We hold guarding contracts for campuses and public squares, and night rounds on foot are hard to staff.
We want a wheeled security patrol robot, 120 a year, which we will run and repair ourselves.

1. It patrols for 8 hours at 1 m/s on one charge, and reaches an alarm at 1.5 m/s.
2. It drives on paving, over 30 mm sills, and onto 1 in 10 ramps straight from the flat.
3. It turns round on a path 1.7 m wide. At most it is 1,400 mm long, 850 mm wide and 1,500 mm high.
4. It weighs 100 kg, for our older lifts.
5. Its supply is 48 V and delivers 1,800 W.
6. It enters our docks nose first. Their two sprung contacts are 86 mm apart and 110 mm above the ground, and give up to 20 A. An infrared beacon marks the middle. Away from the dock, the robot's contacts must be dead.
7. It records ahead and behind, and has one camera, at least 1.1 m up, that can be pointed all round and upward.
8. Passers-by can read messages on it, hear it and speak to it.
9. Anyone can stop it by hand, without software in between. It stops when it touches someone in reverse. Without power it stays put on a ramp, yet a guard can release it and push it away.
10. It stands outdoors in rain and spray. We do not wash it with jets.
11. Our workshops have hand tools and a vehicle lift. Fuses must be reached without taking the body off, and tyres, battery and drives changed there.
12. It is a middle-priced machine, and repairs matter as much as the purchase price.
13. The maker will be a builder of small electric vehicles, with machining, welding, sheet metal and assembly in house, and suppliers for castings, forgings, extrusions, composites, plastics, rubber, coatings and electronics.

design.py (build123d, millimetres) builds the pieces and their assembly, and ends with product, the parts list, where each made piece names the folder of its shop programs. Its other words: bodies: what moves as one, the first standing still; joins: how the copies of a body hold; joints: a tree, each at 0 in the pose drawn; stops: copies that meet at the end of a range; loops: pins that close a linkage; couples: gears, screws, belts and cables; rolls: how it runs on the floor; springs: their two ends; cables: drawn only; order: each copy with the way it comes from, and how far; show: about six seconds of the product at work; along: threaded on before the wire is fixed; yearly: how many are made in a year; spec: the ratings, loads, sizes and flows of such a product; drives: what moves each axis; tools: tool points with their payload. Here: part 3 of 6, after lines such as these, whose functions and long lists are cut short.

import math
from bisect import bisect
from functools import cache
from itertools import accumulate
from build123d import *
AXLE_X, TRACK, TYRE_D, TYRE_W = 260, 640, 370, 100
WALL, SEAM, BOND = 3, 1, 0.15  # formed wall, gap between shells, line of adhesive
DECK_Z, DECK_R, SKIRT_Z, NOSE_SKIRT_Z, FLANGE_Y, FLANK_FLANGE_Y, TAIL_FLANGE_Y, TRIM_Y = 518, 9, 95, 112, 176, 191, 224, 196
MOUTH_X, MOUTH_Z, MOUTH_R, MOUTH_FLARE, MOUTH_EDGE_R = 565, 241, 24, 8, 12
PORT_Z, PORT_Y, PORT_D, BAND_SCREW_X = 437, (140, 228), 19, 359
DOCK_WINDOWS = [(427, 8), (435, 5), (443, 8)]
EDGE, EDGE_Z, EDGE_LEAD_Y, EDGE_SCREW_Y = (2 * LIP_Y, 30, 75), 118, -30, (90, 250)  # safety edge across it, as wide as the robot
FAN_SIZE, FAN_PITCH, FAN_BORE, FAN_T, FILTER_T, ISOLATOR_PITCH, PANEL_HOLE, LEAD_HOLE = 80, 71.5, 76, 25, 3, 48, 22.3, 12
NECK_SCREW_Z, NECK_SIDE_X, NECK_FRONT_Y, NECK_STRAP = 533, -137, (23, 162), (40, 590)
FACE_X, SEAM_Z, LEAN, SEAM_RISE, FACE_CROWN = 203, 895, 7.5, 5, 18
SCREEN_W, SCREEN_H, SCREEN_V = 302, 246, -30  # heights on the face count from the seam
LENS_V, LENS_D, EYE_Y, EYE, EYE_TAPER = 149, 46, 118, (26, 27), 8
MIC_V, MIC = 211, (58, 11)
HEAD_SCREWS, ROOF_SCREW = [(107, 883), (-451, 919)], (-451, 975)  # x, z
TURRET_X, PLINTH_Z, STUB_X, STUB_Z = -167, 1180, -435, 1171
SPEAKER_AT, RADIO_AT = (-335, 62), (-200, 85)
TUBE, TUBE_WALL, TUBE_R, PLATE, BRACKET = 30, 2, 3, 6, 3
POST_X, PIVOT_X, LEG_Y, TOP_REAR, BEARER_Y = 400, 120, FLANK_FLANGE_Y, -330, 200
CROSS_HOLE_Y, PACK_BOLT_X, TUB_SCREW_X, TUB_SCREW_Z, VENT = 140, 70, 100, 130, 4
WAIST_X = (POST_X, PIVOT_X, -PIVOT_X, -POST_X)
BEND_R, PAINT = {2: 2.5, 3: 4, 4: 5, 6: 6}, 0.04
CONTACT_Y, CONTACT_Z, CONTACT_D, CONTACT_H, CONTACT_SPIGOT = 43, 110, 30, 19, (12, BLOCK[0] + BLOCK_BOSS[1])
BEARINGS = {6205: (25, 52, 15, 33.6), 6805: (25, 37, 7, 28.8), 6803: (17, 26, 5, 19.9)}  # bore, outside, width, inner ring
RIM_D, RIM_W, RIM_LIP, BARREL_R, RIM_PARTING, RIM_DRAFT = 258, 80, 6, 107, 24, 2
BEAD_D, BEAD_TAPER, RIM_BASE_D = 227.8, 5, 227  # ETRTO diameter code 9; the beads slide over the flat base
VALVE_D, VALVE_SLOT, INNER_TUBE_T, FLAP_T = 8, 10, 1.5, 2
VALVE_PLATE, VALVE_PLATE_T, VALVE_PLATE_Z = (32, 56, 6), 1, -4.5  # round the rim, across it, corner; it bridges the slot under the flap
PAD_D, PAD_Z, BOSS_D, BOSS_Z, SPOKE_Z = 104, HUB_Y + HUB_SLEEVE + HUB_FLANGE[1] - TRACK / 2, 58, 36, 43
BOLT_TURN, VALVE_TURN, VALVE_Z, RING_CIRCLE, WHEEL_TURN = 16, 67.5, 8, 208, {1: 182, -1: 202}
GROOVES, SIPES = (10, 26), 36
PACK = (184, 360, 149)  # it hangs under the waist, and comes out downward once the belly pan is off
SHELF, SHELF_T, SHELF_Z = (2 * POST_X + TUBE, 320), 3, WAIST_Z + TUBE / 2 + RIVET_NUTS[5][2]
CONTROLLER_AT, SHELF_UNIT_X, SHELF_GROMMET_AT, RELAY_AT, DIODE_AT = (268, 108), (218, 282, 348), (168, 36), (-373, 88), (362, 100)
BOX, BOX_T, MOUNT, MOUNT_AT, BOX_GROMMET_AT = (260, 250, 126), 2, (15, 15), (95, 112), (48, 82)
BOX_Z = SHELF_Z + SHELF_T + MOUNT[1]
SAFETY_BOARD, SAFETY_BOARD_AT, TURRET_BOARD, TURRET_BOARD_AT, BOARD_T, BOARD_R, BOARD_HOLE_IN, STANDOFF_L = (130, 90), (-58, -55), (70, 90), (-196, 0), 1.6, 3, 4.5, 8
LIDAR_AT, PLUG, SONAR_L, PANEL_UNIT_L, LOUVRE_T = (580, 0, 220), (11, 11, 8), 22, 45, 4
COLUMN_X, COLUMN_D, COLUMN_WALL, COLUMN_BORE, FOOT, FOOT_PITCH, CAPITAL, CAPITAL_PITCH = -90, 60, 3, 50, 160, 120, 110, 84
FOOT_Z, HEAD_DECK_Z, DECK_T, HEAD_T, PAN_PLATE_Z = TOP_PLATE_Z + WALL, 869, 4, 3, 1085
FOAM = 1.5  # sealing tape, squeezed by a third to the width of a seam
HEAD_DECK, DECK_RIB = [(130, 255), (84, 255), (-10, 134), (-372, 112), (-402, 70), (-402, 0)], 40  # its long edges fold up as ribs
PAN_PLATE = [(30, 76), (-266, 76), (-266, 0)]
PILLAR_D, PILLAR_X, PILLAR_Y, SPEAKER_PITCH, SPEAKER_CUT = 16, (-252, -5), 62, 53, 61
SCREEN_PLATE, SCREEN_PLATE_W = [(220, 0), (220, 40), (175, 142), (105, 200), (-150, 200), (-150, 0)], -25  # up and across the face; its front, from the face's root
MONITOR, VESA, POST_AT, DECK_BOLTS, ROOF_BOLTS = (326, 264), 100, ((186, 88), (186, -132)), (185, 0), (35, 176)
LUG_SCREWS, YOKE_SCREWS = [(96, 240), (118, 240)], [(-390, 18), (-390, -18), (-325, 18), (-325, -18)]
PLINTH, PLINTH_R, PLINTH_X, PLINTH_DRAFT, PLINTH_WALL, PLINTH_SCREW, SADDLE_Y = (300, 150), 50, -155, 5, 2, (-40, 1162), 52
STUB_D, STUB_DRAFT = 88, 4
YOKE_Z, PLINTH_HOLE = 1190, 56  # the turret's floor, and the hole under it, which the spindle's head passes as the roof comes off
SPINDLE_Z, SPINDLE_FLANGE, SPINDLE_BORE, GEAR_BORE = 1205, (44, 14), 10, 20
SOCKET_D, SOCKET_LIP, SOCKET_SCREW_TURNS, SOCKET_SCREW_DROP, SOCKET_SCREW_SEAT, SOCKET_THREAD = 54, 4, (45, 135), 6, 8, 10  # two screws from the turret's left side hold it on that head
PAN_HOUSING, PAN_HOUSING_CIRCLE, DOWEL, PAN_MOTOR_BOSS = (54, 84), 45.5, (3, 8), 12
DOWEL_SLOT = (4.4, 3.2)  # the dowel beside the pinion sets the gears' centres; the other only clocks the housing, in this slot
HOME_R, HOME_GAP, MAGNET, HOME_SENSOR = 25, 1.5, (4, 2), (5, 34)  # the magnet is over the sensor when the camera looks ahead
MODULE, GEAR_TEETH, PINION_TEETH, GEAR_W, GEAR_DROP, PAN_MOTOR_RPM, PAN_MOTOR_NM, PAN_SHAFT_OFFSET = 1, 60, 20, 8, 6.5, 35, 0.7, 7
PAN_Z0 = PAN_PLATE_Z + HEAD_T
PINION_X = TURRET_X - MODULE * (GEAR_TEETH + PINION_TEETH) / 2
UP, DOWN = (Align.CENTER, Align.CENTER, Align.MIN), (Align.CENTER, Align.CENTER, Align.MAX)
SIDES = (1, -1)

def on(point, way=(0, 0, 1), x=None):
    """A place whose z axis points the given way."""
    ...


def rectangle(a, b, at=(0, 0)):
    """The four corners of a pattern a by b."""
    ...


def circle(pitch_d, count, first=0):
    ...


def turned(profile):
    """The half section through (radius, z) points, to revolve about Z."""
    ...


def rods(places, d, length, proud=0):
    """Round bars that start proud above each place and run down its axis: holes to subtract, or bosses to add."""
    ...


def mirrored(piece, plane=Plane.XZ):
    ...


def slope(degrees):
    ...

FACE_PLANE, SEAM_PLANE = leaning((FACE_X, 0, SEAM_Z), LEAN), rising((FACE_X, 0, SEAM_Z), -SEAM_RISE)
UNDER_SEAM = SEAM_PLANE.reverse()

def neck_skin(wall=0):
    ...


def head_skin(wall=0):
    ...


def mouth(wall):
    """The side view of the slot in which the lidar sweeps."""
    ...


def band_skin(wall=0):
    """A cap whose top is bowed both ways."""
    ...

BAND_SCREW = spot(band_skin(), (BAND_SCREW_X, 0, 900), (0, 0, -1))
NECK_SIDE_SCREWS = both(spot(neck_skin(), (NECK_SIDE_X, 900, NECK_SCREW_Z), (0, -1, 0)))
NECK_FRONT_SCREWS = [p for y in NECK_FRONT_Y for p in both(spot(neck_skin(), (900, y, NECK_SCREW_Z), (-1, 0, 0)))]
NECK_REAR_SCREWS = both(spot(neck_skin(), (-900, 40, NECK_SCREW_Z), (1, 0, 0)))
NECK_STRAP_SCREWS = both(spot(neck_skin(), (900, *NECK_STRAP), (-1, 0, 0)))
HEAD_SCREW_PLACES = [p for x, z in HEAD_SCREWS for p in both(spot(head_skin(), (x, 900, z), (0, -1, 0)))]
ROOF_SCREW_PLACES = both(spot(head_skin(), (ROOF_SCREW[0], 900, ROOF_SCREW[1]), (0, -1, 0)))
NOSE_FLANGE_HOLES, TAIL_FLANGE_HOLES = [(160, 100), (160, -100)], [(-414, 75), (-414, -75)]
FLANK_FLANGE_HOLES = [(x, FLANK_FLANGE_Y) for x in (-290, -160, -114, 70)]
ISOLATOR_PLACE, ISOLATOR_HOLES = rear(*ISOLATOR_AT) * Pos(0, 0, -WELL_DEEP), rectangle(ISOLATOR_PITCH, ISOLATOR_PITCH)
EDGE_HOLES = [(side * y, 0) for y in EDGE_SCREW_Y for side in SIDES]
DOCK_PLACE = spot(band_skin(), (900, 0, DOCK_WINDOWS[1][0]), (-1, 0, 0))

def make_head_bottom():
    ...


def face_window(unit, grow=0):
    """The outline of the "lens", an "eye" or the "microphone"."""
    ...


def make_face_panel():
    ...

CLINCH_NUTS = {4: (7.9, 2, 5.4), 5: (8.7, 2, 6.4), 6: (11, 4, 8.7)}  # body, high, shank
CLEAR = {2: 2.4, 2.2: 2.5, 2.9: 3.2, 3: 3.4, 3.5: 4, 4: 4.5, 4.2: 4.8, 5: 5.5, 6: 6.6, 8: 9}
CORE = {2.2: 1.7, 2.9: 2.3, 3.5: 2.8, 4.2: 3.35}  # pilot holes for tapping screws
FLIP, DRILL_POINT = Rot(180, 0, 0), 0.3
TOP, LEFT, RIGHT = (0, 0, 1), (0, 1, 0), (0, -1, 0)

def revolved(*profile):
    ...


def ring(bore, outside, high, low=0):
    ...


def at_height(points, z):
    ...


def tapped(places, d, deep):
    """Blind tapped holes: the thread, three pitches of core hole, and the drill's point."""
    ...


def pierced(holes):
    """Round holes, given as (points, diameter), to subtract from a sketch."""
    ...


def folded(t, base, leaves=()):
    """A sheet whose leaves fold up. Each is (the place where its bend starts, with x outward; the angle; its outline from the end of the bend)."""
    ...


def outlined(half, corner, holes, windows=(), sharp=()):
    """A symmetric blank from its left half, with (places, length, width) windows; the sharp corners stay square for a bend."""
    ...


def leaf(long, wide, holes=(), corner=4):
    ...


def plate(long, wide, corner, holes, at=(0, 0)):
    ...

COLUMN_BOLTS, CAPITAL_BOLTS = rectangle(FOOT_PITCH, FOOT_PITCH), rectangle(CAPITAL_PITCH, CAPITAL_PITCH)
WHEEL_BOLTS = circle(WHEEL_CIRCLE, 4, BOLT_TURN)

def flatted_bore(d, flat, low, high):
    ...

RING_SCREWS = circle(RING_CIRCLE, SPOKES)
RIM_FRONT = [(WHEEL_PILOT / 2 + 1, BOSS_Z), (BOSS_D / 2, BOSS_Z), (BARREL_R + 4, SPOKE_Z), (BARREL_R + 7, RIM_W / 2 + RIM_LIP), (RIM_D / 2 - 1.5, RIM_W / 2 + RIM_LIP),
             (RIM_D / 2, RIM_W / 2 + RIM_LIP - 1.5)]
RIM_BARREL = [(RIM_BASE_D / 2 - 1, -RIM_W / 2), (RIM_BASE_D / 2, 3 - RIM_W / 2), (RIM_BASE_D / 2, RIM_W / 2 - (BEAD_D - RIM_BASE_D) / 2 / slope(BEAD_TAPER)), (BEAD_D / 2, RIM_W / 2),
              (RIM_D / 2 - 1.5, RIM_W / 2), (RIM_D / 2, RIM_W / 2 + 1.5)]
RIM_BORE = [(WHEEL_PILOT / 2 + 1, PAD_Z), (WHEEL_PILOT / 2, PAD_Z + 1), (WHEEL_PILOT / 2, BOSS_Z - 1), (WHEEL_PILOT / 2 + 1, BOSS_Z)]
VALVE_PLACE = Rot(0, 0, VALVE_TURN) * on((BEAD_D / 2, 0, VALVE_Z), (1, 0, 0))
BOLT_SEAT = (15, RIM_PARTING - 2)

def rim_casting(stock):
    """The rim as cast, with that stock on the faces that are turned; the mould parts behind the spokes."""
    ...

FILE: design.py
@cache
def make_rim():
    with BuildPart() as rim:
        revolve(turned([*RIM_FRONT, *RIM_BARREL[::-1], (PAD_D / 2 + 5, -RIM_W / 2), (PAD_D / 2 + 5, PAD_Z), *RIM_BORE[:-1]]), Axis.Z)
        add(rim_casting(2), mode=Mode.INTERSECT)
        add(rods(at_height(WHEEL_BOLTS, BOLT_SEAT[1]), CLEAR[8], BOSS_Z) + rods(at_height(WHEEL_BOLTS, RIM_W), BOLT_SEAT[0], RIM_W - BOLT_SEAT[1]), mode=Mode.SUBTRACT)
        add(tapped([at * FLIP for at in at_height(RING_SCREWS, -RIM_W / 2)], 6, 13), mode=Mode.SUBTRACT)
    return rim.part


@cache
def make_rim_ring():
    with BuildPart() as flange:  # it comes off to change the tyre
        with BuildSketch() as outline:
            Circle(RIM_D / 2)
            Circle(BARREL_R, mode=Mode.SUBTRACT)
            with Locations(*RING_SCREWS):
                Circle(10)
            fillet([v for v in outline.vertices() if abs(Vector(v).length - BARREL_R) < 0.01 and min(math.dist((v.X, v.Y), p) for p in RING_SCREWS) < 10.01], 10)
            add(pierced([(RING_SCREWS, CLEAR[6])]), mode=Mode.SUBTRACT)
        extrude(amount=-RIM_LIP)
    return flange.part


def valve_plate_outline():
    return plate(*VALVE_PLATE, [([(0, VALVE_Z)], VALVE_D)], (0, VALVE_PLATE_Z))


@cache
def make_valve_plate():
    """Pushed onto the valve, it slides on with the tyre and carries flap and tube across the slot."""
    with BuildPart() as cover:
        extrude(Plane.YZ * valve_plate_outline(), amount=RIM_D / 2)
        add(ring(RIM_BASE_D, RIM_BASE_D + 2 * VALVE_PLATE_T, RIM_W / 2, -RIM_W / 2), mode=Mode.INTERSECT)
    return cover.part


@cache
def make_tyre():
    bead, r, half, wall = BEAD_D / 2, TYRE_D / 2, TYRE_W / 2, 7
    with BuildPart() as tyre:
        with BuildSketch(Plane.XZ):
            for inset, mode in ((0, Mode.ADD), (wall, Mode.SUBTRACT)):
                with BuildLine():
                    for side in SIDES:
                        lip, shoulder, tread = (RIM_D / 2 + 1, side * (RIM_W / 2 - inset)), (r - 16 - inset / 2, side * (half - 4 - inset)), (r - 4 - inset, side * (half - 18 - inset / 2))
                        Polyline(*((bead + (FLAP_T + INNER_TUBE_T) * bool(inset), z) for z in (0, lip[1])), lip)
                        ThreePointArc(lip, (r - 32, side * (half - inset)), shoulder)
                        RadiusArc(shoulder, tread, side * (22 - inset))
                    ThreePointArc(tread, (r - inset, 0), (tread[0], -tread[1]))
                make_face(mode=mode)
            with Locations(*[(r, side * z) for z in GROOVES for side in SIDES]):
                Rectangle(10, 3.5, mode=Mode.SUBTRACT)
        revolve(axis=Axis.Z)
        with Locations(*[Rot(0, 0, 360 * (k + side / 4) / SIPES) * Pos(r - 5.5, 0, side * (half - 10)) * Rot(0, -side * 42, 0) * Rot(side * 25, 0, 0) for k in range(SIPES) for side in SIDES]):
            Box(8, 3, 24, mode=Mode.SUBTRACT)
        add(Rot(0, 0, VALVE_TURN) * make_valve_plate(), mode=Mode.SUBTRACT)  # the flap lies over it
        add(VALVE_PLACE * revolved((0, 1), (VALVE_D / 2, 1), (VALVE_D / 2, -20), (VALVE_D / 2 - 0.2, -20), (VALVE_D / 2 - 0.2, -30), (0, -30)))  # the inner tube's valve
    return tyre.part


# ================================================================ Bought electrics. Each unit: its size, its tapped feet, and the sockets on its top.

def row(count, pitch, x=0):
    return [(x, (k - (count - 1) / 2) * pitch) for k in range(count)]


CONTROLLER = (118, 76, 33), rectangle(104, 60), [(y, x) for x, y in row(5, 22)]
FUSE = (30, 84, 34), row(2, 64), row(2, 52)
CONTACTOR = (44, 64, 58), row(2, 48), [*row(2, 40), (12, 0), (-12, 0)]
BUS = (56, 116, 26), row(2, 100), row(5, 22, 14) + row(5, 22, -14)
FUSE_BLOCK = (44, 100, 26), row(2, 86), row(6, 16)
CONVERTER = (58, 110, 30), row(2, 96), row(2, 70)
COMPUTER = (112, 98, 46), rectangle(90, 76), row(3, 28, 22) + row(3, 28, -22)
ROUTER = (100, 56, 28), rectangle(84, 40), row(2, 28, 18) + row(2, 28, -18) + row(2, 24, -36)
IMU = (40, 30, 14), [(y, x) for x, y in row(2, 28)], [(0, 0)]
HEAD_UNIT = (90, 70, 25), rectangle(74, 54), row(3, 22, 24) + row(3, 22, -24) + [(0, 0)]
SAFETY_RELAY = (76, 80, 30), row(2, 64), row(3, 24, 24) + row(3, 24) + row(3, 24, -24)
RESERVE = (72, 76, 40), row(2, 60), row(2, 40)
DIODE = (30, 70, 24), row(2, 56), row(2, 44)
FOOT_THREAD = 8


def feet(unit):
    return [at * FLIP for at in at_height(unit[1], 0)]


def cased(unit, ribs=0):
    (long, wide, high), _, sockets = unit
    with BuildPart() as case:
        Box(long, wide, high, align=UP)
        fillet(case.edges().filter_by(Axis.Z), 4)
        if ribs:
            with Locations(*[(0, side * (wide / 2 - 5 - 5 * k), high) for side in SIDES for k in range(ribs)]):
                Box(long, 2.5, 8, align=DOWN, mode=Mode.SUBTRACT)
        with Locations(*at_height(sockets, high)):
            Box(*PLUG, align=UP)
        add(rods(feet(unit), 4, FOOT_THREAD), mode=Mode.SUBTRACT)
    return case.part


@cache
def make_controller():
    return cased(CONTROLLER, 5)


@cache
def make_fuse_holder():
    return cased(FUSE)


@cache
def make_contactor():
    return cased(CONTACTOR)


@cache
def make_safety_relay():
    return cased(SAFETY_RELAY)


@cache
def make_reserve():
    return cased(RESERVE)


@cache
def make_diode():
    return cased(DIODE)


@cache
def make_bus():
    return cased(BUS)


@cache
def make_fuse_block():
    return cased(FUSE_BLOCK)


@cache
def make_converter():
    return cased(CONVERTER, 2)


@cache
def make_computer():
    return cased(COMPUTER, 2)


@cache
def make_router():
    return cased(ROUTER)


@cache
def make_imu():
    return cased(IMU)


@cache
def make_head_unit():
    return cased(HEAD_UNIT)


PACK_BOLTS = rectangle(2 * PACK_BOLT_X, 2 * BEARER_Y)
PACK_SOCKETS = {"plus": (-1, 33, 105), "minus": (-1, -33, 105), "cable": (-1, 0, 12), "bus": (1, -33, 105), "left contact": (1, 33, 12), "right contact": (1, -CONTACT_Y, 12)}  # end, y, z


@cache
def make_pack():
    with BuildPart() as pack:
        Box(*PACK, align=UP)
        fillet(pack.edges().filter_by(Axis.Y), 4)
        extrude(plate(PACK[0] - 14, 2 * BEARER_Y + 24, 6, [(PACK_BOLTS, CLEAR[6])]).moved(Pos(0, 0, PACK[2])), amount=-BRACKET)
        add(rods([on((end * PACK[0] / 2, y, z), (-end, 0, 0)) for end, y, z in PACK_SOCKETS.values()], 18, PLUG[2]))
    return pack.part


def panel_barrel(*head):
    """What goes into a 22 mm panel hole: the head's outline from the axis outward, and a threaded barrel."""
    return revolved(*head, (11, 0), (11, -14), (10, -15), (10, -PANEL_UNIT_L), (0, -PANEL_UNIT_L))


@cache
def make_stop_button():
    return panel_barrel((0, 39), (12, 38), (20, 33), (20, 27), (11, 20), (11, 11), (14.75, 11), (14.75, 0))


@cache
def make_reset_button():
    return panel_barrel((0, 10), (11.5, 10), (11.5, 11), (14.75, 11), (14.75, 0))


@cache
def make_release_switch():
    """Drawn without its key, which the keeper carries."""
    with BuildPart() as switch:
        add(panel_barrel((0, 12), (9.5, 12), (9.5, 9), (14.75, 9), (14.75, 0)))
        with BuildSketch(Plane.XY.offset(12)):
            Rectangle(2.2, 9)
        extrude(amount=-20, mode=Mode.SUBTRACT)
    return switch.part


@cache
def make_radio_antenna():
    return panel_barrel((0, 80), (11, 80), (14, 77), (17, 0))


@cache
def make_safety_edge():
    long, wide, high = EDGE
    with BuildPart() as edge:
        with BuildSketch(Plane.YZ) as section:
            Rectangle(wide, high, align=(Align.CENTER, Align.MIN))
            fillet(section.vertices().group_by(Axis.Y)[-1], wide / 2 - 1)
        extrude(amount=long / 2, both=True)
        add(rods(from_below(EDGE_HOLES, 0), 5, FOOT_THREAD), mode=Mode.SUBTRACT)  # the nuts in its rail
    return edge.part


@cache
def make_charge_socket():
    return panel_barrel((0, 12), (13, 12), (14, 11), (14, 3), (16, 3), (16, 0))


@cache
def make_rear_camera():
    return panel_barrel((0, 7), (7, 6), (8, 8), (12, 8), (14, 5), (14, 0))


ISOLATOR_THREADS, ISOLATOR_DEEP, ISOLATOR_PLATE = at_height(ISOLATOR_HOLES, 0), 50, 4


@cache
def make_isolator():
    with BuildPart() as switch:
        extrude(plate(64, 64, 5, [(ISOLATOR_HOLES, 4)]), amount=-FOOT_THREAD)
        Box(56, 38, ISOLATOR_DEEP, align=DOWN)
        Box(6, 6, 16, align=UP)
    return switch.part


@cache
def make_isolator_handle():
    with BuildPart() as handle:
        extrude(plate(64, 64, 5, [(ISOLATOR_HOLES, CLEAR[4])]), amount=ISOLATOR_PLATE)
        Cylinder(19, 14, align=UP)
        with BuildSketch():
            SlotOverall(50, 12, rotation=90)
        extrude(amount=28)
        Box(6.1, 6.1, 14, align=UP, mode=Mode.SUBTRACT)
    return handle.part


FAN_HOLES = rectangle(FAN_PITCH, FAN_PITCH)


@cache
def make_fan():
    with BuildPart() as fan:
        extrude(plate(FAN_SIZE, FAN_SIZE, 4, [(FAN_HOLES, 4.3), ([(0, 0)], FAN_BORE)]), amount=-FAN_T)
        with Locations((0, 0, -FAN_T)):
            Cylinder(17.5, FAN_T - 2, align=UP)
            Box(FAN_SIZE - 2, 4, 3, align=UP)
            Box(4, FAN_SIZE - 2, 3, align=UP)
        with Locations(*[Rot(0, 0, 360 * k / 7) * Pos(26, 0, -11) * Rot(40, 0, 0) for k in range(7)]):  # the rotor is drawn as one with the frame
            Box(21, 17, 1.2)
    return fan.part


@cache
def make_fan_filter():
    with BuildPart() as frame:  # its mesh is left out
        extrude(plate(FAN_SIZE, FAN_SIZE, 4, [(FAN_HOLES, 4.3), ([(0, 0)], FAN_BORE)]), amount=-FILTER_T)
        Box(FAN_SIZE - 2, 2, FILTER_T, align=DOWN)
        Box(2, FAN_SIZE - 2, FILTER_T, align=DOWN)
    return frame.part


@cache
def make_louvre():
    with BuildPart() as louvre:
        extrude(plate(FAN_SIZE + 6, FAN_SIZE + 6, 6, [(FAN_HOLES, CLEAR[4])]), amount=LOUVRE_T)
        with BuildSketch(mode=Mode.PRIVATE) as throat:
            Circle(FAN_BORE / 2 + 2)
        extrude(throat.sketch, amount=2 * LOUVRE_T)
        with BuildPart(mode=Mode.SUBTRACT):
            with Locations(*[Pos(x, y, LOUVRE_T) * Rot(40, 0, 0) for x, y in row(7, 9.5)]):  # the slats shed rain outward
                Box(FAN_BORE, 5.2, 30)
            Cylinder(FAN_BORE / 2, 2 * LOUVRE_T, align=UP, mode=Mode.INTERSECT)
    return louvre.part


@cache
def make_sonar():
    r = PORT_D / 2 - 0.05  # bedded in sealant
    return revolved((0, 1.2), (7.5, 1.2), (8, 2), (10.3, 2), (11, 1.2), (11, 0.3), (r, 0.3), (r, -5), (r - 0.6, -6), (r - 0.6, -SONAR_L), (0, -SONAR_L))


LIDAR_SCREWS, LIDAR_R, LIDAR_FOOT = [(21, 21), (21, -21)], 20, 8


@cache
def make_lidar():
    with BuildPart() as lidar:
        extrude(plate(52, 52, 3, [(LIDAR_SCREWS, CLEAR[3])]), amount=LIDAR_FOOT)
        revolve(turned([(0, 0), (LIDAR_R, 0), (LIDAR_R, 12), (LIDAR_R - 1.5, 13), (LIDAR_R, 31), (LIDAR_R + 1, 31), (LIDAR_R + 1, 41), (LIDAR_R - 1, 43), (0, 43)]), Axis.Z)
    return lidar.part


@cache
def make_lidar_seat():
    with BuildPart() as seat:
        with BuildPart(mode=Mode.PRIVATE) as room:
            extrude(mouth(-BOND), amount=26, both=True)
        with Locations((MOUTH_X - LIDAR_AT[0], 0)):
            Box(LIDAR_AT[0] + 26 - MOUTH_X, 52, 12, align=(Align.MIN, Align.CENTER, Align.MAX))
        add(Pos(*LIDAR_AT).inverse() * room.part, mode=Mode.INTERSECT)
        add(rods(at_height(LIDAR_SCREWS, 0), 4, 5.5), mode=Mode.SUBTRACT)
    return seat.part


RECEIVER_BACK, RECEIVER_SCREWS = -16, row(2, 22)


@cache
def make_dock_receiver():
    with BuildPart() as receiver:
        with Locations((0, 0, RECEIVER_BACK)):
            Box(14, 30, -RECEIVER_BACK - WALL - 0.5, align=UP)
        for z, d in DOCK_WINDOWS:
            add(rods([Pos(0, z - DOCK_WINDOWS[1][0], -0.4)], d - 0.6, WALL + 1))
        add(rods([at * FLIP for at in at_height(RECEIVER_SCREWS, RECEIVER_BACK)], 3, FOOT_THREAD), mode=Mode.SUBTRACT)
    return receiver.part


@cache
def make_receiver_holder():
    screw = DOCK_PLACE.inverse() * BAND_SCREW
    _, y, z = screw.position
    with BuildPart() as holder:
        with BuildSketch(Plane.YZ):
            Polygon((-17, RECEIVER_BACK), (-17, RECEIVER_BACK - 4), (17, RECEIVER_BACK - 4), (y - 15, z + 6), (y - 15, z - 12), (y + 10, z - 12), (y + 10, RECEIVER_BACK), align=None)
        extrude(amount=8, both=True)
        add(DOCK_PLACE.inverse() * band_skin(WALL + 0.1), mode=Mode.INTERSECT)
        add(rods([screw], CORE[3.5], 15) + rods(at_height(RECEIVER_SCREWS, RECEIVER_BACK), CLEAR[3], 4) + rods([Pos(0, 0, RECEIVER_BACK)], 8, 4), mode=Mode.SUBTRACT)
    return holder.part


@cache
def make_lug():
    with BuildPart() as lug:
        with BuildSketch():
            Circle(7.5)
            Rectangle(6, 15, align=(Align.CENTER, Align.MIN))
            Circle(4.2, mode=Mode.SUBTRACT)
        extrude(amount=1)
        add(rods([on((0, 27, 2.8), LEFT)], 5.6, 13.5))
    return lug.part


# ================================================================ Shelf, electronics box and boards

CORNERS = [(end, side) for end in SIDES for side in SIDES]
SHELF_TOP, BOX_FLOOR = SHELF_Z + SHELF_T, BOX_Z + BOX_T
CONTROLLER_PLACES = [Pos(end * CONTROLLER_AT[0], side * CONTROLLER_AT[1], SHELF_TOP) * Rot(0, 0, 90 - 90 * end) for end, side in CORNERS]
BUS_PLACE, CONTACTOR_PLACE, FUSE_PLACE = (Pos(-x, 0, SHELF_TOP) for x in SHELF_UNIT_X)
FUSE_BLOCK_PLACE, LOW_CONVERTER_PLACE, HIGH_CONVERTER_PLACE = (Pos(x, 0, SHELF_TOP) for x in SHELF_UNIT_X)
RESERVE_PLACE, SAFETY_RELAY_PLACE = (Pos(RELAY_AT[0], side * RELAY_AT[1], SHELF_TOP) for side in SIDES)
DIODE_PLACE = Pos(*DIODE_AT, SHELF_TOP)
COMPUTER_PLACES, ROUTER_PLACE, IMU_PLACE = [Pos(end * 60, 57, BOX_FLOOR) for end in SIDES], Pos(68, -32, BOX_FLOOR), Pos(50, -88, BOX_FLOOR)
SHELF_UNITS = [*((at, CONTROLLER) for at in CONTROLLER_PLACES), (BUS_PLACE, BUS), (CONTACTOR_PLACE, CONTACTOR), (FUSE_PLACE, FUSE), (FUSE_BLOCK_PLACE, FUSE_BLOCK),
               (LOW_CONVERTER_PLACE, CONVERTER), (HIGH_CONVERTER_PLACE, CONVERTER), (SAFETY_RELAY_PLACE, SAFETY_RELAY), (RESERVE_PLACE, RESERVE), (DIODE_PLACE, DIODE)]
BOX_UNITS = [*((at, COMPUTER) for at in COMPUTER_PLACES), (ROUTER_PLACE, ROUTER), (IMU_PLACE, IMU)]
SHELF_SCREWS, SHELF_GROMMETS, MOUNTS = [(x, side * CROSS_HOLE_Y) for x in WAIST_X for side in SIDES], *(rectangle(2 * x, 2 * y) for x, y in (SHELF_GROMMET_AT, MOUNT_AT))
GROMMET, LID_SCREW, BOX_LIP = (30, 22), (90, 112), 24  # hole, bore; y, z


def foot_holes(units):
    return [tuple((at * foot).position)[:2] for at, unit in units for foot in feet(unit)]


def board_holes(size, at=(0, 0)):
    return rectangle(size[0] - 2 * BOARD_HOLE_IN, size[1] - 2 * BOARD_HOLE_IN, at)


@cache
def make_shelf():
    half = [(end * SHELF[0] / 2, y) for end, y in ((1, 0), (1, SHELF[1] / 2), (-1, SHELF[1] / 2), (-1, 0))]
    return folded(SHELF_T, outlined(half, 8, [(SHELF_SCREWS, CLEAR[5]), (foot_holes(SHELF_UNITS) + MOUNTS, CLEAR[4]), (SHELF_GROMMETS, GROMMET[0])], [([(0, 0)], 160, 250)]))


def box_tray_blank():
    heel = BOX_T + BEND_R[BOX_T]
    long, wide, high = BOX[0] - 2 * heel, BOX[1] - 2 * heel, BOX[2] - heel
    with BuildSketch() as floor:
        Rectangle(long, wide)
        add(pierced([(foot_holes(BOX_UNITS) + MOUNTS, CLEAR[4]), (board_holes(SAFETY_BOARD, SAFETY_BOARD_AT), 4.2)]), mode=Mode.SUBTRACT)
    lip, grommets = leaf(BOX_LIP - heel, long - 4, corner=2), (row(2, 2 * BOX_GROMMET_AT[0], BOX_GROMMET_AT[1] - heel), GROMMET[0])
    front = leaf(high, wide - 4, [grommets], 2)
    back = leaf(high - 3, wide - 4, [grommets, (row(2, 2 * LID_SCREW[0], LID_SCREW[1] - heel), CLINCH_NUTS[4][2])], 2)
    return BOX_T, floor.sketch, [*((Pos(0, side * wide / 2) * Rot(0, 0, 90 * side), 90, lip) for side in SIDES), (Pos(long / 2, 0), 90, front), (Pos(-long / 2, 0) * Rot(0, 0, 180), 90, back)]


def box_lid_blank():
    """A roof against drips: both sides of the box stay open to the air, and it slides out backward through the hatch."""
    heel, top = BOX_T + BEND_R[BOX_T], BOX[2] + BOX_T
    back, wide = BOX[0] / 2 + BOX_T - heel, BOX[1] + 2 * BOX_T - 2 * heel
    with BuildSketch() as roof:
        with Locations((-back, 0)):
            Rectangle(back + BOX[0] / 2 + BOX_T, wide, align=(Align.MIN, Align.CENTER))
    lip = leaf(BOX_LIP - heel, 2 * back - 4)
    flange = leaf(BOX_LIP - heel, wide - 4, [(row(2, 2 * LID_SCREW[0], top - heel - LID_SCREW[1]), CLEAR[4])])
    return BOX_T, roof.sketch, [*((Pos(0, side * wide / 2) * Rot(0, 0, 90 * side), 90, lip) for side in SIDES), (Pos(-back, 0) * Rot(0, 0, 180), 90, flange)]


@cache
def make_box_tray():
    return folded(*box_tray_blank())


@cache
def make_box_lid():
    return folded(*box_lid_blank())


# Where the boards have their plugs
SAFETY_PLUGS = {**{name: (x - 12, 34) for name, (_, x) in zip(["brake 1", "brake 2", "brake 3", "brake 4", "contactor", "fan 1", "fan 2"], row(7, 12))}, "release": (42, 34), "relay": (50, 22),
                **{name: (x, -34) for name, (_, x) in zip(["supply", "drives", "pack", "computer", "dock", "sonar", "ground"], row(7, 16))}}
TURRET_PLUGS = {"supply": (-13, 34), "bus": (13, 34), "motor": (-13, -34), "servo": (13, -34), "home": (-24, -3)}


@cache
def make_safety_board():
    return folded(BOARD_T, plate(*SAFETY_BOARD, BOARD_R, [(board_holes(SAFETY_BOARD), 3.2)]))


@cache
def make_turret_board():
    return folded(BOARD_T, plate(*TURRET_BOARD, BOARD_R, [(board_holes(TURRET_BOARD), 3.2)]))


# ================================================================ Neck cleats and column

CLEAT_T, SNUG = 4, 0.1
FRONT_RAIL = [(234, 0), (226, 70), (196, 172), (168, 172), (150, 110), (150, 90), (200, 20), (200, 0)]
REAR_RAIL = [(-398, 0), (-398, 86), (-428, 86), (-432, 0)]


def cleat(foot, screws):
    """A strip under the shells' flange screws, with a boss for each of the neck's screws."""
    with BuildPart() as strip:
        add(rods(screws, 13, 40))
        split(bisect_by=Plane.XY.offset(DECK_Z))
        extrude(foot.moved(Pos(0, 0, DECK_Z)), amount=CLEAT_T, dir=TOP)
        add(neck_skin(WALL + SNUG), mode=Mode.INTERSECT)
        add(rods(screws, CORE[3.5], 14.5), mode=Mode.SUBTRACT)
    return strip.part

@cache
def make_side_cleat():
    return cleat(plate(66, 44, 6, [(FLANK_FLANGE_HOLES[1:3], CLEAR[5])], (NECK_SIDE_X, FLANK_FLANGE_Y + 12)), NECK_SIDE_SCREWS[:1])


@cache
def make_right_cleat():
    return mirrored(make_side_cleat())


@cache
def make_front_cleat():
    return cleat(outlined(FRONT_RAIL, 5, [(NOSE_FLANGE_HOLES, CLEAR[5])]), NECK_FRONT_SCREWS)


@cache
def make_rear_cleat():
    return cleat(outlined(REAR_RAIL, 5, [(TAIL_FLANGE_HOLES, CLEAR[5])]), NECK_REAR_SCREWS)


@cache
def make_neck_strap():
    with BuildPart() as strap:
        with Locations((NECK_STRAP_SCREWS[0].position.X - 18, 0, NECK_STRAP[1] - 3)):
            Box(40, 2 * NECK_STRAP[0] + 20, 22, align=(Align.MIN, Align.CENTER, Align.CENTER))
        add(neck_skin(WALL + SNUG), mode=Mode.INTERSECT)
        add(rods(NECK_STRAP_SCREWS, CORE[3.5], 14.5), mode=Mode.SUBTRACT)
    return strap.part


COLUMN_L = HEAD_DECK_Z - FOOT_Z - 2 * PLATE


@cache
def make_column():
    return ring(COLUMN_D - 2 * COLUMN_WALL, COLUMN_D, COLUMN_L)


@cache
def make_column_foot():
    return folded(PLATE, plate(FOOT, FOOT, 20, [(COLUMN_BOLTS, CLEAR[8]), ([(0, 0)], COLUMN_BORE)]))


@cache
def make_capital():
    return folded(PLATE, plate(CAPITAL, CAPITAL, 13, [(CAPITAL_BOLTS, 6), ([(0, 0)], COLUMN_BORE)]))


# ================================================================ Head frame

DECK_TOP, SCREEN_BACK = HEAD_DECK_Z + DECK_T, SCREEN_PLATE_W - HEAD_T
HEAD_FUSES_PLACE, SWITCH_PLACE, AMPLIFIER_PLACE = (Pos(60, y, DECK_TOP) for y in (0, 95, -95))
DECK_UNITS = [(HEAD_FUSES_PLACE, FUSE_BLOCK), (SWITCH_PLACE, HEAD_UNIT), (AMPLIFIER_PLACE, HEAD_UNIT)]
PILLARS, SPEAKERS = [(x, side * PILLAR_Y) for x in PILLAR_X for side in SIDES], [(SPEAKER_AT[0], side * SPEAKER_AT[1]) for side in SIDES]
SPEAKER_SCREWS = [p for at in SPEAKERS for p in rectangle(SPEAKER_PITCH, SPEAKER_PITCH, at)]
DECK_LUG_SCREWS = [(x, side * y) for side in SIDES for x, y in LUG_SCREWS] + YOKE_SCREWS
HOUSING_SCREWS, BRIDGE_SCREWS, SADDLE_SCREWS = circle(PAN_HOUSING_CIRCLE, 4, 45), row(2, 84), row(2, 72, PLINTH_SCREW[0])
PAN_MOTOR_SCREWS = [(x - PAN_SHAFT_OFFSET, y) for x, y in circle(31, 6) if abs(y) > 1]
DOWELS, RADIOS = circle(PAN_HOUSING_CIRCLE, 2), row(2, 2 * RADIO_AT[1], RADIO_AT[0])


def shifted(points, x):
    return [(x + p[0], p[1]) for p in points]


def flange_to_screen(t, z, bolts, wide):
    """For a bend whose centre lies at height z and whose leaf lies on the screen plate's back: where the bend starts, and the leaf."""
    lean, heel = math.radians(LEAN), t + BEND_R[t]
    x = FACE_X + (SCREEN_BACK - heel - (z - SEAM_Z) * math.sin(lean)) / math.cos(lean)
    run = abs(bolts[1] - FACE_PLANE.to_local_coords(Vector(x, 0, z)).Y)
    return x, leaf(run + 10, wide, [(row(2, 2 * bolts[0], run), CLEAR[5])])


def head_deck_blank():
    x, flange = flange_to_screen(DECK_T, DECK_TOP + BEND_R[DECK_T], DECK_BOLTS, 400)
    holes = [(shifted(CAPITAL_BOLTS, COLUMN_X), CLEAR[6]), ([(COLUMN_X, 0)], COLUMN_BORE), (PILLARS, CLEAR[5]), (foot_holes(DECK_UNITS), CLEAR[4]), (DECK_LUG_SCREWS, CLEAR[3.5]),
             (SPEAKERS, SPEAKER_CUT), (SPEAKER_SCREWS, CORE[3.5]), (board_holes(TURRET_BOARD, TURRET_BOARD_AT), 4.2), (RADIOS, PANEL_HOLE)]
    (x0, y0), (x1, y1) = edge = HEAD_DECK[2:4]
    rib, turn = leaf(DECK_RIB - DECK_T - BEND_R[DECK_T], math.dist(*edge)), 90 + math.degrees(math.atan2(y0 - y1, x0 - x1))
    ribs = [(Pos((x0 + x1) / 2, side * (y0 + y1) / 2) * Rot(0, 0, side * turn), 90, rib) for side in SIDES]
    return DECK_T, outlined([(x, 0), (x, 200), *HEAD_DECK], 6, holes, [(row(2, 340, 105), 70, 50)], [(x, 200), *edge]), [*ribs, (Pos(x, 0), 90 + LEAN, flange)]


SLOT_DOWEL, ROUND_DOWEL = shifted(DOWELS, TURRET_X)
PAN_PILOTS = [([ROUND_DOWEL], DOWEL[0]), ([(PINION_X, 0)], PAN_MOTOR_BOSS)]  # reamed in one jig: they set the gears' centres


def pan_plate_blank():
    """It lies upside down here, so that its flange folds up."""
    x, flange = flange_to_screen(HEAD_T, PAN_PLATE_Z - BEND_R[HEAD_T], ROOF_BOLTS, 100)
    holes = [(PILLARS, CLEAR[5]), ([(TURRET_X, 0)], 33), (shifted(HOUSING_SCREWS, TURRET_X), CLEAR[4]), *PAN_PILOTS, (shifted(PAN_MOTOR_SCREWS, PINION_X), CLEAR[3]),
             (shifted(BRIDGE_SCREWS, TURRET_X) + SADDLE_SCREWS, CLEAR[3.5])]
    with BuildSketch() as base:
        add(outlined([(x, 0), (x, 50), *PAN_PLATE], 8, holes, [([(60, 0)], 110, 60), ([(COLUMN_X, 0)], 60, 90)], [(x, 50)]))
        with Locations(SLOT_DOWEL):
            SlotOverall(*DOWEL_SLOT, mode=Mode.SUBTRACT)
    return HEAD_T, base.sketch, [(Pos(x, 0), 90 - LEAN, flange)]


@cache
def make_head_deck():
    return folded(*head_deck_blank())


@cache
def make_pan_plate():
    return folded(*pan_plate_blank())


PILLAR_L, PILLAR_THREAD = PAN_PLATE_Z - DECK_TOP, 11


@cache
def make_pillar():
    with BuildPart() as pillar:
        Cylinder(PILLAR_D / 2, PILLAR_L, align=UP)
        chamfer(pillar.edges().filter_by(GeomType.CIRCLE), 0.5)
        add(tapped([FLIP, Pos(0, 0, PILLAR_L)], 5, PILLAR_THREAD), mode=Mode.SUBTRACT)
    return pillar.part


def from_below(points, z):
    return [at * FLIP for at in at_height(points, z)]


@cache
def make_head_lug():
    """Takes the head bottom's screw, and guides the top half at the seam."""
    x = HEAD_SCREWS[0][0]
    with BuildPart() as lug:
        with Locations((x, LUG_SCREWS[0][1] - 8, DECK_TOP)):
            Box(38, 60, 18, align=(Align.CENTER, Align.MIN, Align.MIN))
            with Locations((0, 26)):
                Box(38, 30, 42, align=(Align.CENTER, Align.MIN, Align.MIN))
        add(head_skin(WALL + SNUG), mode=Mode.INTERSECT)
        add(rods(HEAD_SCREW_PLACES[:1], CORE[3.5], 14.5) + rods(from_below(LUG_SCREWS, DECK_TOP), CORE[3.5], 12), mode=Mode.SUBTRACT)
    return lug.part


@cache
def make_right_lug():
    return mirrored(make_head_lug())


@cache
def make_head_yoke():
    """Ties both halves of the head to the deck at the rear."""
    (x, low), high, (foot, y), toe = HEAD_SCREWS[1], ROOF_SCREW[1], YOKE_SCREWS[0], YOKE_SCREWS[-1][0] + 9
    with BuildPart() as yoke:
        with BuildSketch(Plane.YZ.offset(x + 5)):
            with Locations((0, low - 10)):
                Rectangle(320, high - low + 20, align=(Align.CENTER, Align.MIN))
            with Locations((0, low + 18)):
                RectangleRounded(196, high - low + 40, 20, align=(Align.CENTER, Align.MIN), mode=Mode.SUBTRACT)
        extrude(amount=9)
        with BuildSketch(*(Plane.XZ.offset(side * y) for side in SIDES)):
            Polygon((toe, DECK_TOP), (toe, DECK_TOP + 14), (foot, DECK_TOP + 30), (x + 10, low + 17), (x + 6, low + 17), (x + 6, low - 10), (foot - 10, DECK_TOP), align=None)
        extrude(amount=5.5, both=True)
        add(rods(HEAD_SCREW_PLACES[2:] + ROOF_SCREW_PLACES, 14, 24))
        add(head_skin(WALL + SNUG), mode=Mode.INTERSECT)
        add(rods(HEAD_SCREW_PLACES[2:] + ROOF_SCREW_PLACES, CORE[3.5], 14.5) + rods(from_below(YOKE_SCREWS, DECK_TOP), CORE[3.5], 12), mode=Mode.SUBTRACT)
    return yoke.part


def rim_on(shell, plane):
    return max((face for face in shell.faces().filter_by(plane) if abs(plane.to_local_coords(face.center()).Z) < 0.01), key=lambda face: face.area)


@cache
def make_seam_seal():
    """Drawn at its free thickness, with half of its squeeze in each shell."""
    with BuildPart() as tape:
        rim = rim_on(UNDER_SEAM.location * make_head_bottom(), SEAM_PLANE.offset(-SEAM / 2))
        extrude(rim.moved(Pos(SEAM_PLANE.z_dir * (SEAM - FOAM) / 2)), amount=FOAM, dir=SEAM_PLANE.z_dir)
        split(bisect_by=FACE_PLANE.offset(-FOAM), keep=Keep.BOTTOM)
    return tape.part


@cache
def make_face_seal():
    with BuildPart() as tape:
        extrude(rim_on(make_face_panel(), Plane.XY), amount=FOAM, dir=(0, 0, -1))
    return tape.part


@cache
def make_speaker():
    with BuildPart() as speaker:
        extrude(plate(66, 66, 7, [(rectangle(SPEAKER_PITCH, SPEAKER_PITCH), 3.6)]), amount=3)
        revolve(turned([(0, 0), (30, 0), (20, -19), (22.5, -19), (22.5, -33), (0, -33)]), Axis.Z)
        revolve(turned([(0, 3), (28, 3), (9, -10), (0, -7)]), Axis.Z, mode=Mode.SUBTRACT)
    return speaker.part


# ================================================================ Screen, cameras and microphone. They stand on the screen plate, with x to the left and y up.

TO_FRONT = FACE_CROWN - SCREEN_PLATE_W
SHOULDER = TO_FRONT - WALL - SEAM  # where a unit carries its seal
POSTS, MONITOR_SCREWS, MONITOR_PLUGS = [(side * u, v) for u, v in POST_AT for side in SIDES], rectangle(VESA, VESA), [(20, 90), (-20, 90)]
FACE_UNITS = [((0, LENS_V), 18), ((EYE_Y, LENS_V), 11), ((-EYE_Y, LENS_V), 11), ((0, MIC_V), 24)]  # place, and each screw's distance from it
FACE_UNIT_SCREWS = [(u + side * pitch, v) for (u, v), pitch in FACE_UNITS for side in SIDES]
FRAME_BOLTS = [(side * u, v) for u, v in (DECK_BOLTS, ROOF_BOLTS) for side in SIDES]


@cache
def make_screen_plate():
    def turn(points):  # here x runs up the face
        return [(v, -u) for u, v in points]

    holes = [(POSTS, CLEAR[4.2]), (rectangle(VESA, VESA, (0, SCREEN_V)), CLEAR[4]), (FACE_UNIT_SCREWS, CLEAR[3]), ([at for at, _ in FACE_UNITS], 10), (FRAME_BOLTS, CLINCH_NUTS[5][2])]
    windows = [(row(2, 236, -80), 100, 96), (row(2, 236, 68), 80, 96), ([(SCREEN_V + MONITOR_PLUGS[0][1] + 12, 0)], 60, 100), ([(-42, 0)], 44, 70)]
    return folded(HEAD_T, outlined(SCREEN_PLATE, 8, [(turn(points), d) for points, d in holes], windows))


@cache
def make_face_post():
    """Bonded behind the face."""
    top = TO_FRONT - WALL - 0.1
    return revolved((CORE[4.2] / 2, 0), (6, 0), (7, top - 8), (13, top - 2), (13, top), (0, top), (0, 15), (CORE[4.2] / 2, 15))


@cache
def make_monitor():
    with BuildPart() as monitor:
        Box(*MONITOR, SHOULDER, align=UP)
        with BuildSketch():
            RectangleRounded(SCREEN_W - 0.8, SCREEN_H - 0.8, 2.6)
        extrude(amount=TO_FRONT - 0.5)
        with Locations(*MONITOR_PLUGS):
            Box(*PLUG, align=DOWN)
        add(rods(from_below(MONITOR_SCREWS, 0), 4, FOOT_THREAD), mode=Mode.SUBTRACT)  # VESA 100
    return monitor.part


@cache
def make_monitor_seal():
    with BuildPart() as tape:
        with BuildSketch(Plane.XY.offset(SHOULDER)):
            Rectangle(*MONITOR)
            Rectangle(MONITOR[0] - 16, MONITOR[1] - 16, mode=Mode.SUBTRACT)
        extrude(amount=FOAM)
    return tape.part


def face_threads(unit):
    return from_below([(side * FACE_UNITS[unit][1], 0) for side in SIDES], 0)


@cache
def make_face_camera():
    r = LENS_D / 2 - 0.4
    with BuildPart() as camera:
        Box(LENS_D + 8, LENS_D + 8, SHOULDER, align=UP)
        revolve(turned([(0, 0), (r, 0), (r, TO_FRONT), (r - 4, TO_FRONT), (r - 9, TO_FRONT - 4), (8, TO_FRONT - 4), (0, TO_FRONT - 2.5)]), Axis.Z)
        add(rods(face_threads(0), 3, FOOT_THREAD), mode=Mode.SUBTRACT)
    return camera.part


def windowed(size, window, threads):
    with BuildPart() as unit:
        Box(*size, align=UP)
        extrude(window, amount=TO_FRONT - 1, dir=TOP)
        add(rods(threads, 3, FOOT_THREAD), mode=Mode.SUBTRACT)
    return unit.part


@cache
def make_eye():
    return windowed((EYE[0] + 8, EYE[1] + 8, SHOULDER), face_window("eye", -0.4), face_threads(1))


@cache
def make_microphone():
    return windowed((62, 13, TO_FRONT - 14), face_window("microphone", -0.1), face_threads(3))  # bedded in sealant


@cache
def make_window_seal(unit):
    """Squeezed by a third between a camera and the back of the face."""
    with BuildPart() as seal:
        extrude(face_window(unit, 4) - face_window(unit), amount=FOAM, dir=TOP)
    return seal.part


# ================================================================ Pan drive

PAN_BEARING = BEARINGS[6805]
PAN_TOP, GEAR_HUB, PINION_HUB = PAN_Z0 + PAN_HOUSING[1], (34, 9.5), (14, 6.5)
SPINDLE_END = PAN_Z0 - GEAR_DROP - GEAR_W - GEAR_HUB[1]
SPINDLE_SCREWS = [Rot(0, 0, turn) * on((SPINDLE_FLANGE[0] / 2, 0, -SOCKET_SCREW_DROP), (1, 0, 0)) for turn in SOCKET_SCREW_TURNS]
SLIP_RING_SCREWS, BRIDGE_Z, BRIDGE_T = circle(35, 3), SPINDLE_END - 24, 8
SET_SCREW_Z = GEAR_DROP + GEAR_W + 3.5
MAGNET_SEAT, HOME_Z, HOME_NOSE = Pos(-HOME_R, 0, -GEAR_DROP - GEAR_W) * FLIP, PAN_Z0 - GEAR_DROP - GEAR_W - HOME_GAP, 10
DOWEL_DEEP = DOWEL[1] - HEAD_T + 1


def blind(places, d, deep):
    """Drilled holes, with the drill's point."""
    with BuildPart(mode=Mode.PRIVATE) as hole:
        revolve(turned([(0, 0.5), (d / 2, 0.5), (d / 2, -deep), (0, -deep - DRILL_POINT * d)]), Axis.Z)
    return [place * hole.part for place in places]


def pan_housing_bore():
    """From one end to the middle."""
    r, wide = PAN_BEARING[1] / 2 - 0.006, PAN_BEARING[2]  # seat M7
    return [(r + 0.5, 0), (r, 0.5), (r, wide), (r - 2, wide)]


@cache
def make_pan_housing():
    (d, long), bore = PAN_HOUSING, pan_housing_bore()
    with BuildPart() as housing:
        revolve(turned([*bore, *((r, long - z) for r, z in bore[::-1]), (d / 2 - 0.5, long), (d / 2, long - 0.5), (d / 2, 0.5), (d / 2 - 0.5, 0)]), Axis.Z)
        add(tapped(from_below(HOUSING_SCREWS, 0), 4, 9) + blind(from_below(DOWELS, 0), DOWEL[0], DOWEL_DEEP), mode=Mode.SUBTRACT)
    return housing.part


@cache
def make_pin(d, long):
    return revolved((0, 0), (d / 2, 0), (d / 2, long), (0, long))


def spindle_outside():
    """Heights count from the top of the flange."""
    seat, journal, collar, (flange, t) = GEAR_BORE / 2 - 0.01, PAN_BEARING[0] / 2 + 0.003, PAN_BEARING[3] / 2 - 0.2, SPINDLE_FLANGE  # journal k5
    end, step, shoulder = SPINDLE_END - SPINDLE_Z, PAN_Z0 + 0.5 - SPINDLE_Z, PAN_TOP - SPINDLE_Z
    return [(seat - 0.5, end), (seat, end + 0.5), (seat, step), (journal - 0.5, step), (journal, step + 0.5), (journal, shoulder), (collar, shoulder), (collar, -t),
            (flange / 2 - 0.3, -t), (flange / 2, 0.3 - t), (flange / 2, -0.5)]


@cache
def make_spindle():
    outside = spindle_outside()
    with BuildPart() as spindle:
        revolve(turned([*outside, (SPINDLE_FLANGE[0] / 2 - 0.5, 0), (SPINDLE_BORE / 2, 0), (SPINDLE_BORE / 2, outside[0][1])]), Axis.Z)
        add(tapped(SPINDLE_SCREWS, 4, SOCKET_THREAD), mode=Mode.SUBTRACT)
        with Locations((GEAR_BORE / 2 - 1, 0, PAN_Z0 - SET_SCREW_Z - SPINDLE_Z)):
            Box(2, GEAR_BORE, 6, align=(Align.MIN, Align.CENTER, Align.CENTER), mode=Mode.SUBTRACT)  # flat for the set screw
    return spindle.part


BACKLASH = 0.08


def spur(teeth):
    """Involute teeth at 20 degrees."""
    pitch, angle = MODULE * teeth / 2, math.radians(20)
    base, root, tip = pitch * math.cos(angle), pitch - 1.25 * MODULE, pitch + MODULE

    def flank(r, side, k):
        roll = math.acos(min(base / r, 1))
        a = 2 * math.pi * k / teeth + side * ((math.pi * MODULE / 2 - BACKLASH) / 2 / pitch + math.tan(angle) - angle - math.tan(roll) + roll)
        return r * math.cos(a), r * math.sin(a)

    with BuildSketch() as wheel:
        with BuildLine():
            for k in range(teeth):
                ThreePointArc(*(flank(r, -1, k) for r in (root, pitch, tip)))
                Line(flank(tip, -1, k), flank(tip, 1, k))
                ThreePointArc(*(flank(r, 1, k) for r in (tip, pitch, root)))
                Line(flank(root, 1, k), flank(root, -1, k + 1))
        make_face()
    return wheel.sketch


def gear_blank(teeth, bore, hub, collar):
    """Heights count down from the pan plate's top."""
    r, top, low = MODULE * (teeth + 2) / 2, -GEAR_DROP, -GEAR_DROP - GEAR_W
    return [*([(collar / 2, 0), (collar / 2, top)] if collar else []), (r, top), (r, low), (hub[0] / 2, low), (hub[0] / 2, low - hub[1]), (bore / 2, low - hub[1]), (bore / 2, 0 if collar else top)]


GEAR, PINION = (GEAR_TEETH, GEAR_BORE, GEAR_HUB, 28), (PINION_TEETH, 6, PINION_HUB, 0)


def geared(teeth, bore, hub, collar, screw):
    with BuildPart() as gear:
        revolve(turned(gear_blank(teeth, bore, hub, collar)), Axis.Z)
        extrude(spur(teeth), amount=-30, dir=TOP, mode=Mode.INTERSECT)
        add(rods([on((hub[0] / 2, 0, -SET_SCREW_Z), (1, 0, 0))], screw, hub[0] / 2), mode=Mode.SUBTRACT)
    return gear.part


@cache
def make_pan_gear():
    with BuildPart() as gear:
        add(geared(*GEAR, 4))
        add(blind([MAGNET_SEAT], MAGNET[0] + 0.1, MAGNET[1]), mode=Mode.SUBTRACT)
    return gear.part


@cache
def make_home_sensor():
    r, long = HOME_SENSOR[0] / 2 - 0.05, HOME_SENSOR[1]
    return revolved((0, 0), (r, 0), (r, 2 - HOME_NOSE), (r + 1.5, 2 - HOME_NOSE), (r + 1.5, -HOME_NOSE), (r, -HOME_NOSE), (r, -long), (0, -long))


@cache
def make_pan_pinion():
    return geared(*PINION, 3)


PAN_MOTOR_L, PAN_MOTOR_THREADS = 70, from_below(PAN_MOTOR_SCREWS, 0)


@cache
def make_pan_motor():
    with BuildPart() as motor:
        with Locations((-PAN_SHAFT_OFFSET, 0)):
            Cylinder(18.5, 27, align=UP)
            Cylinder(17, PAN_MOTOR_L, align=UP)
        Cylinder(PAN_MOTOR_BOSS / 2 - 0.015, 6, align=DOWN)
        add(rods([Pos(0, 0, -6) * FLIP], 6.1, 16) + rods(PAN_MOTOR_THREADS, 3, 4), mode=Mode.SUBTRACT)
    return motor.part


@cache
def make_pan_shaft():
    with BuildPart() as shaft:
        add([flatted_bore(5.98, 2.5, -21, -7), *rods([Pos(0, 0, 9.9)], 5.98, 16.9)])
    return shaft.part


@cache
def make_bridge():
    """Holds the slip ring under the spindle, and the home sensor under the gear."""
    with BuildPart() as bridge:
        with BuildSketch():
            Circle(23)
            SlotCenterToCenter(2 * BRIDGE_SCREWS[1][1], 14, rotation=90)
            add(pierced([([(0, 0)], 22.4), (SLIP_RING_SCREWS, CORE[2.9])]), mode=Mode.SUBTRACT)
        extrude(amount=BRIDGE_T)
        tops = at_height(BRIDGE_SCREWS, PAN_PLATE_Z - BRIDGE_Z)
        add(rods(tops, 12, PAN_PLATE_Z - BRIDGE_Z))
        add(rods(tops, CORE[3.5], 12), mode=Mode.SUBTRACT)
        seat = HOME_Z - HOME_NOSE - BRIDGE_Z
        add(rods([Pos(-HOME_R, 0, seat)], 11, seat))
        add(rods([Pos(-HOME_R, 0, seat)], HOME_SENSOR[0] + 0.2, seat), mode=Mode.SUBTRACT)
    return bridge.part


@cache
def make_slip_ring():
    with BuildPart() as stator:
        revolve(turned([(0, -20), (11, -20), (11, -2.4), (22, -2.4), (22, 0), (11, 0), (11, BRIDGE_T), (SPINDLE_BORE / 2, BRIDGE_T), (SPINDLE_BORE / 2, -16), (0, -16)]), Axis.Z)
        add(rods(at_height(SLIP_RING_SCREWS, 0), CLEAR[2.9], 3), mode=Mode.SUBTRACT)
    return stator.part


# A length of soft hose turns the slip ring, and leaves it free to find its own axis.
HOSE_BORE, HOSE_Z, HOSE_GRIP = 8, BRIDGE_Z + BRIDGE_T + 1, 5
SLIP_RING_TOP = HOSE_Z + HOSE_GRIP


@cache
def make_slip_rotor():
    r, step, top = SPINDLE_BORE / 2 - 0.05, HOSE_Z - BRIDGE_Z, SLIP_RING_TOP - BRIDGE_Z
    return revolved((0, -15.9), (r, -15.9), (r, step), (HOSE_BORE / 2, step), (HOSE_BORE / 2, top), (0, top))


@cache
def make_coupling_hose():
    return ring(HOSE_BORE - 0.2, SPINDLE_BORE + 0.2, SPINDLE_END + HOSE_GRIP - HOSE_Z)


PLINTH_SEAT = 60
PLINTH_SCREWS = [on((PLINTH_SCREW[0], side * PLINTH_SEAT, PLINTH_SCREW[1]), (0, side, 0)) for side in SIDES]


@cache
def make_saddle():
    """Stands on the pan plate and takes the plinth's screws."""
    x, z = PLINTH_SCREW
    with BuildPart() as saddle:
        with BuildSketch(Plane.YZ.offset(x - 6)):
            Polygon((-44, PAN_Z0), (44, PAN_Z0), (SADDLE_Y, z - 8), (SADDLE_Y, z + 7), (-SADDLE_Y, z + 7), (-SADDLE_Y, z - 8), align=None)
            with Locations((0, PAN_Z0 - 10)):
                RectangleRounded(56, z - PAN_Z0, 10, align=(Align.CENTER, Align.MIN), mode=Mode.SUBTRACT)
        extrude(amount=12)
        add(rods(PLINTH_SCREWS, CORE[3.5], 21) + rods(from_below(SADDLE_SCREWS, PAN_Z0), CORE[3.5], 12), mode=Mode.SUBTRACT)
    return saddle.part


# ================================================================ Plinth, antenna stub and turret

def plinth_solid(wall):
    with BuildPart() as plinth:
        with BuildSketch(Plane.XY.offset(PLINTH_Z - wall)):
            with Locations((PLINTH_X, 0)):
                RectangleRounded(PLINTH[0] - 2 * wall, PLINTH[1] - 2 * wall, PLINTH_R - wall)
        extrude(amount=-90, taper=-PLINTH_DRAFT)
        fillet(plinth.faces().sort_by(Axis.Z)[-1].edges(), 2 * WALL - wall)
    return plinth.part


@cache
def make_plinth():
    with BuildPart() as plinth:
        add(rods([at * FLIP for at in PLINTH_SCREWS], 12, 30, PLINTH_SEAT - SADDLE_Y - 0.1))
        add(plinth_solid(PLINTH_WALL / 2), mode=Mode.INTERSECT)
        with BuildPart():
            add(plinth_solid(0))
            add(plinth_solid(PLINTH_WALL), mode=Mode.SUBTRACT)
        add(head_skin(-BOND), mode=Mode.SUBTRACT)
        add(rods(PLINTH_SCREWS, CLEAR[3.5], 10) + rods([at * FLIP for at in PLINTH_SCREWS], 7.4, 30), mode=Mode.SUBTRACT)
        add(rods([Pos(TURRET_X, 0, PLINTH_Z)], PLINTH_HOLE, PLINTH_WALL), mode=Mode.SUBTRACT)
        add(Pos(TURRET_X, 0) * ring(PLINTH_HOLE, PLINTH_HOLE + 2 * PLINTH_WALL, YOKE_Z - 3, PLINTH_Z - 1))  # upstand under the turret
    return plinth.part


def stub_solid(wall):
    with BuildPart() as stub:
        with Locations((STUB_X, 0, STUB_Z - wall)):
            Cone(STUB_D / 2 - wall + 190 * slope(STUB_DRAFT), STUB_D / 2 - wall, 190, align=DOWN)
        fillet(stub.faces().sort_by(Axis.Z)[-1].edges(), 3 * WALL - wall)
    return stub.part


@cache
def make_stub():
    with BuildPart() as stub:
        add(stub_solid(0))
        add([stub_solid(WALL), head_skin(-BOND)], mode=Mode.SUBTRACT)
        add(stub.solids().sort_by(Axis.Z)[-1], mode=Mode.REPLACE)
    return stub.part
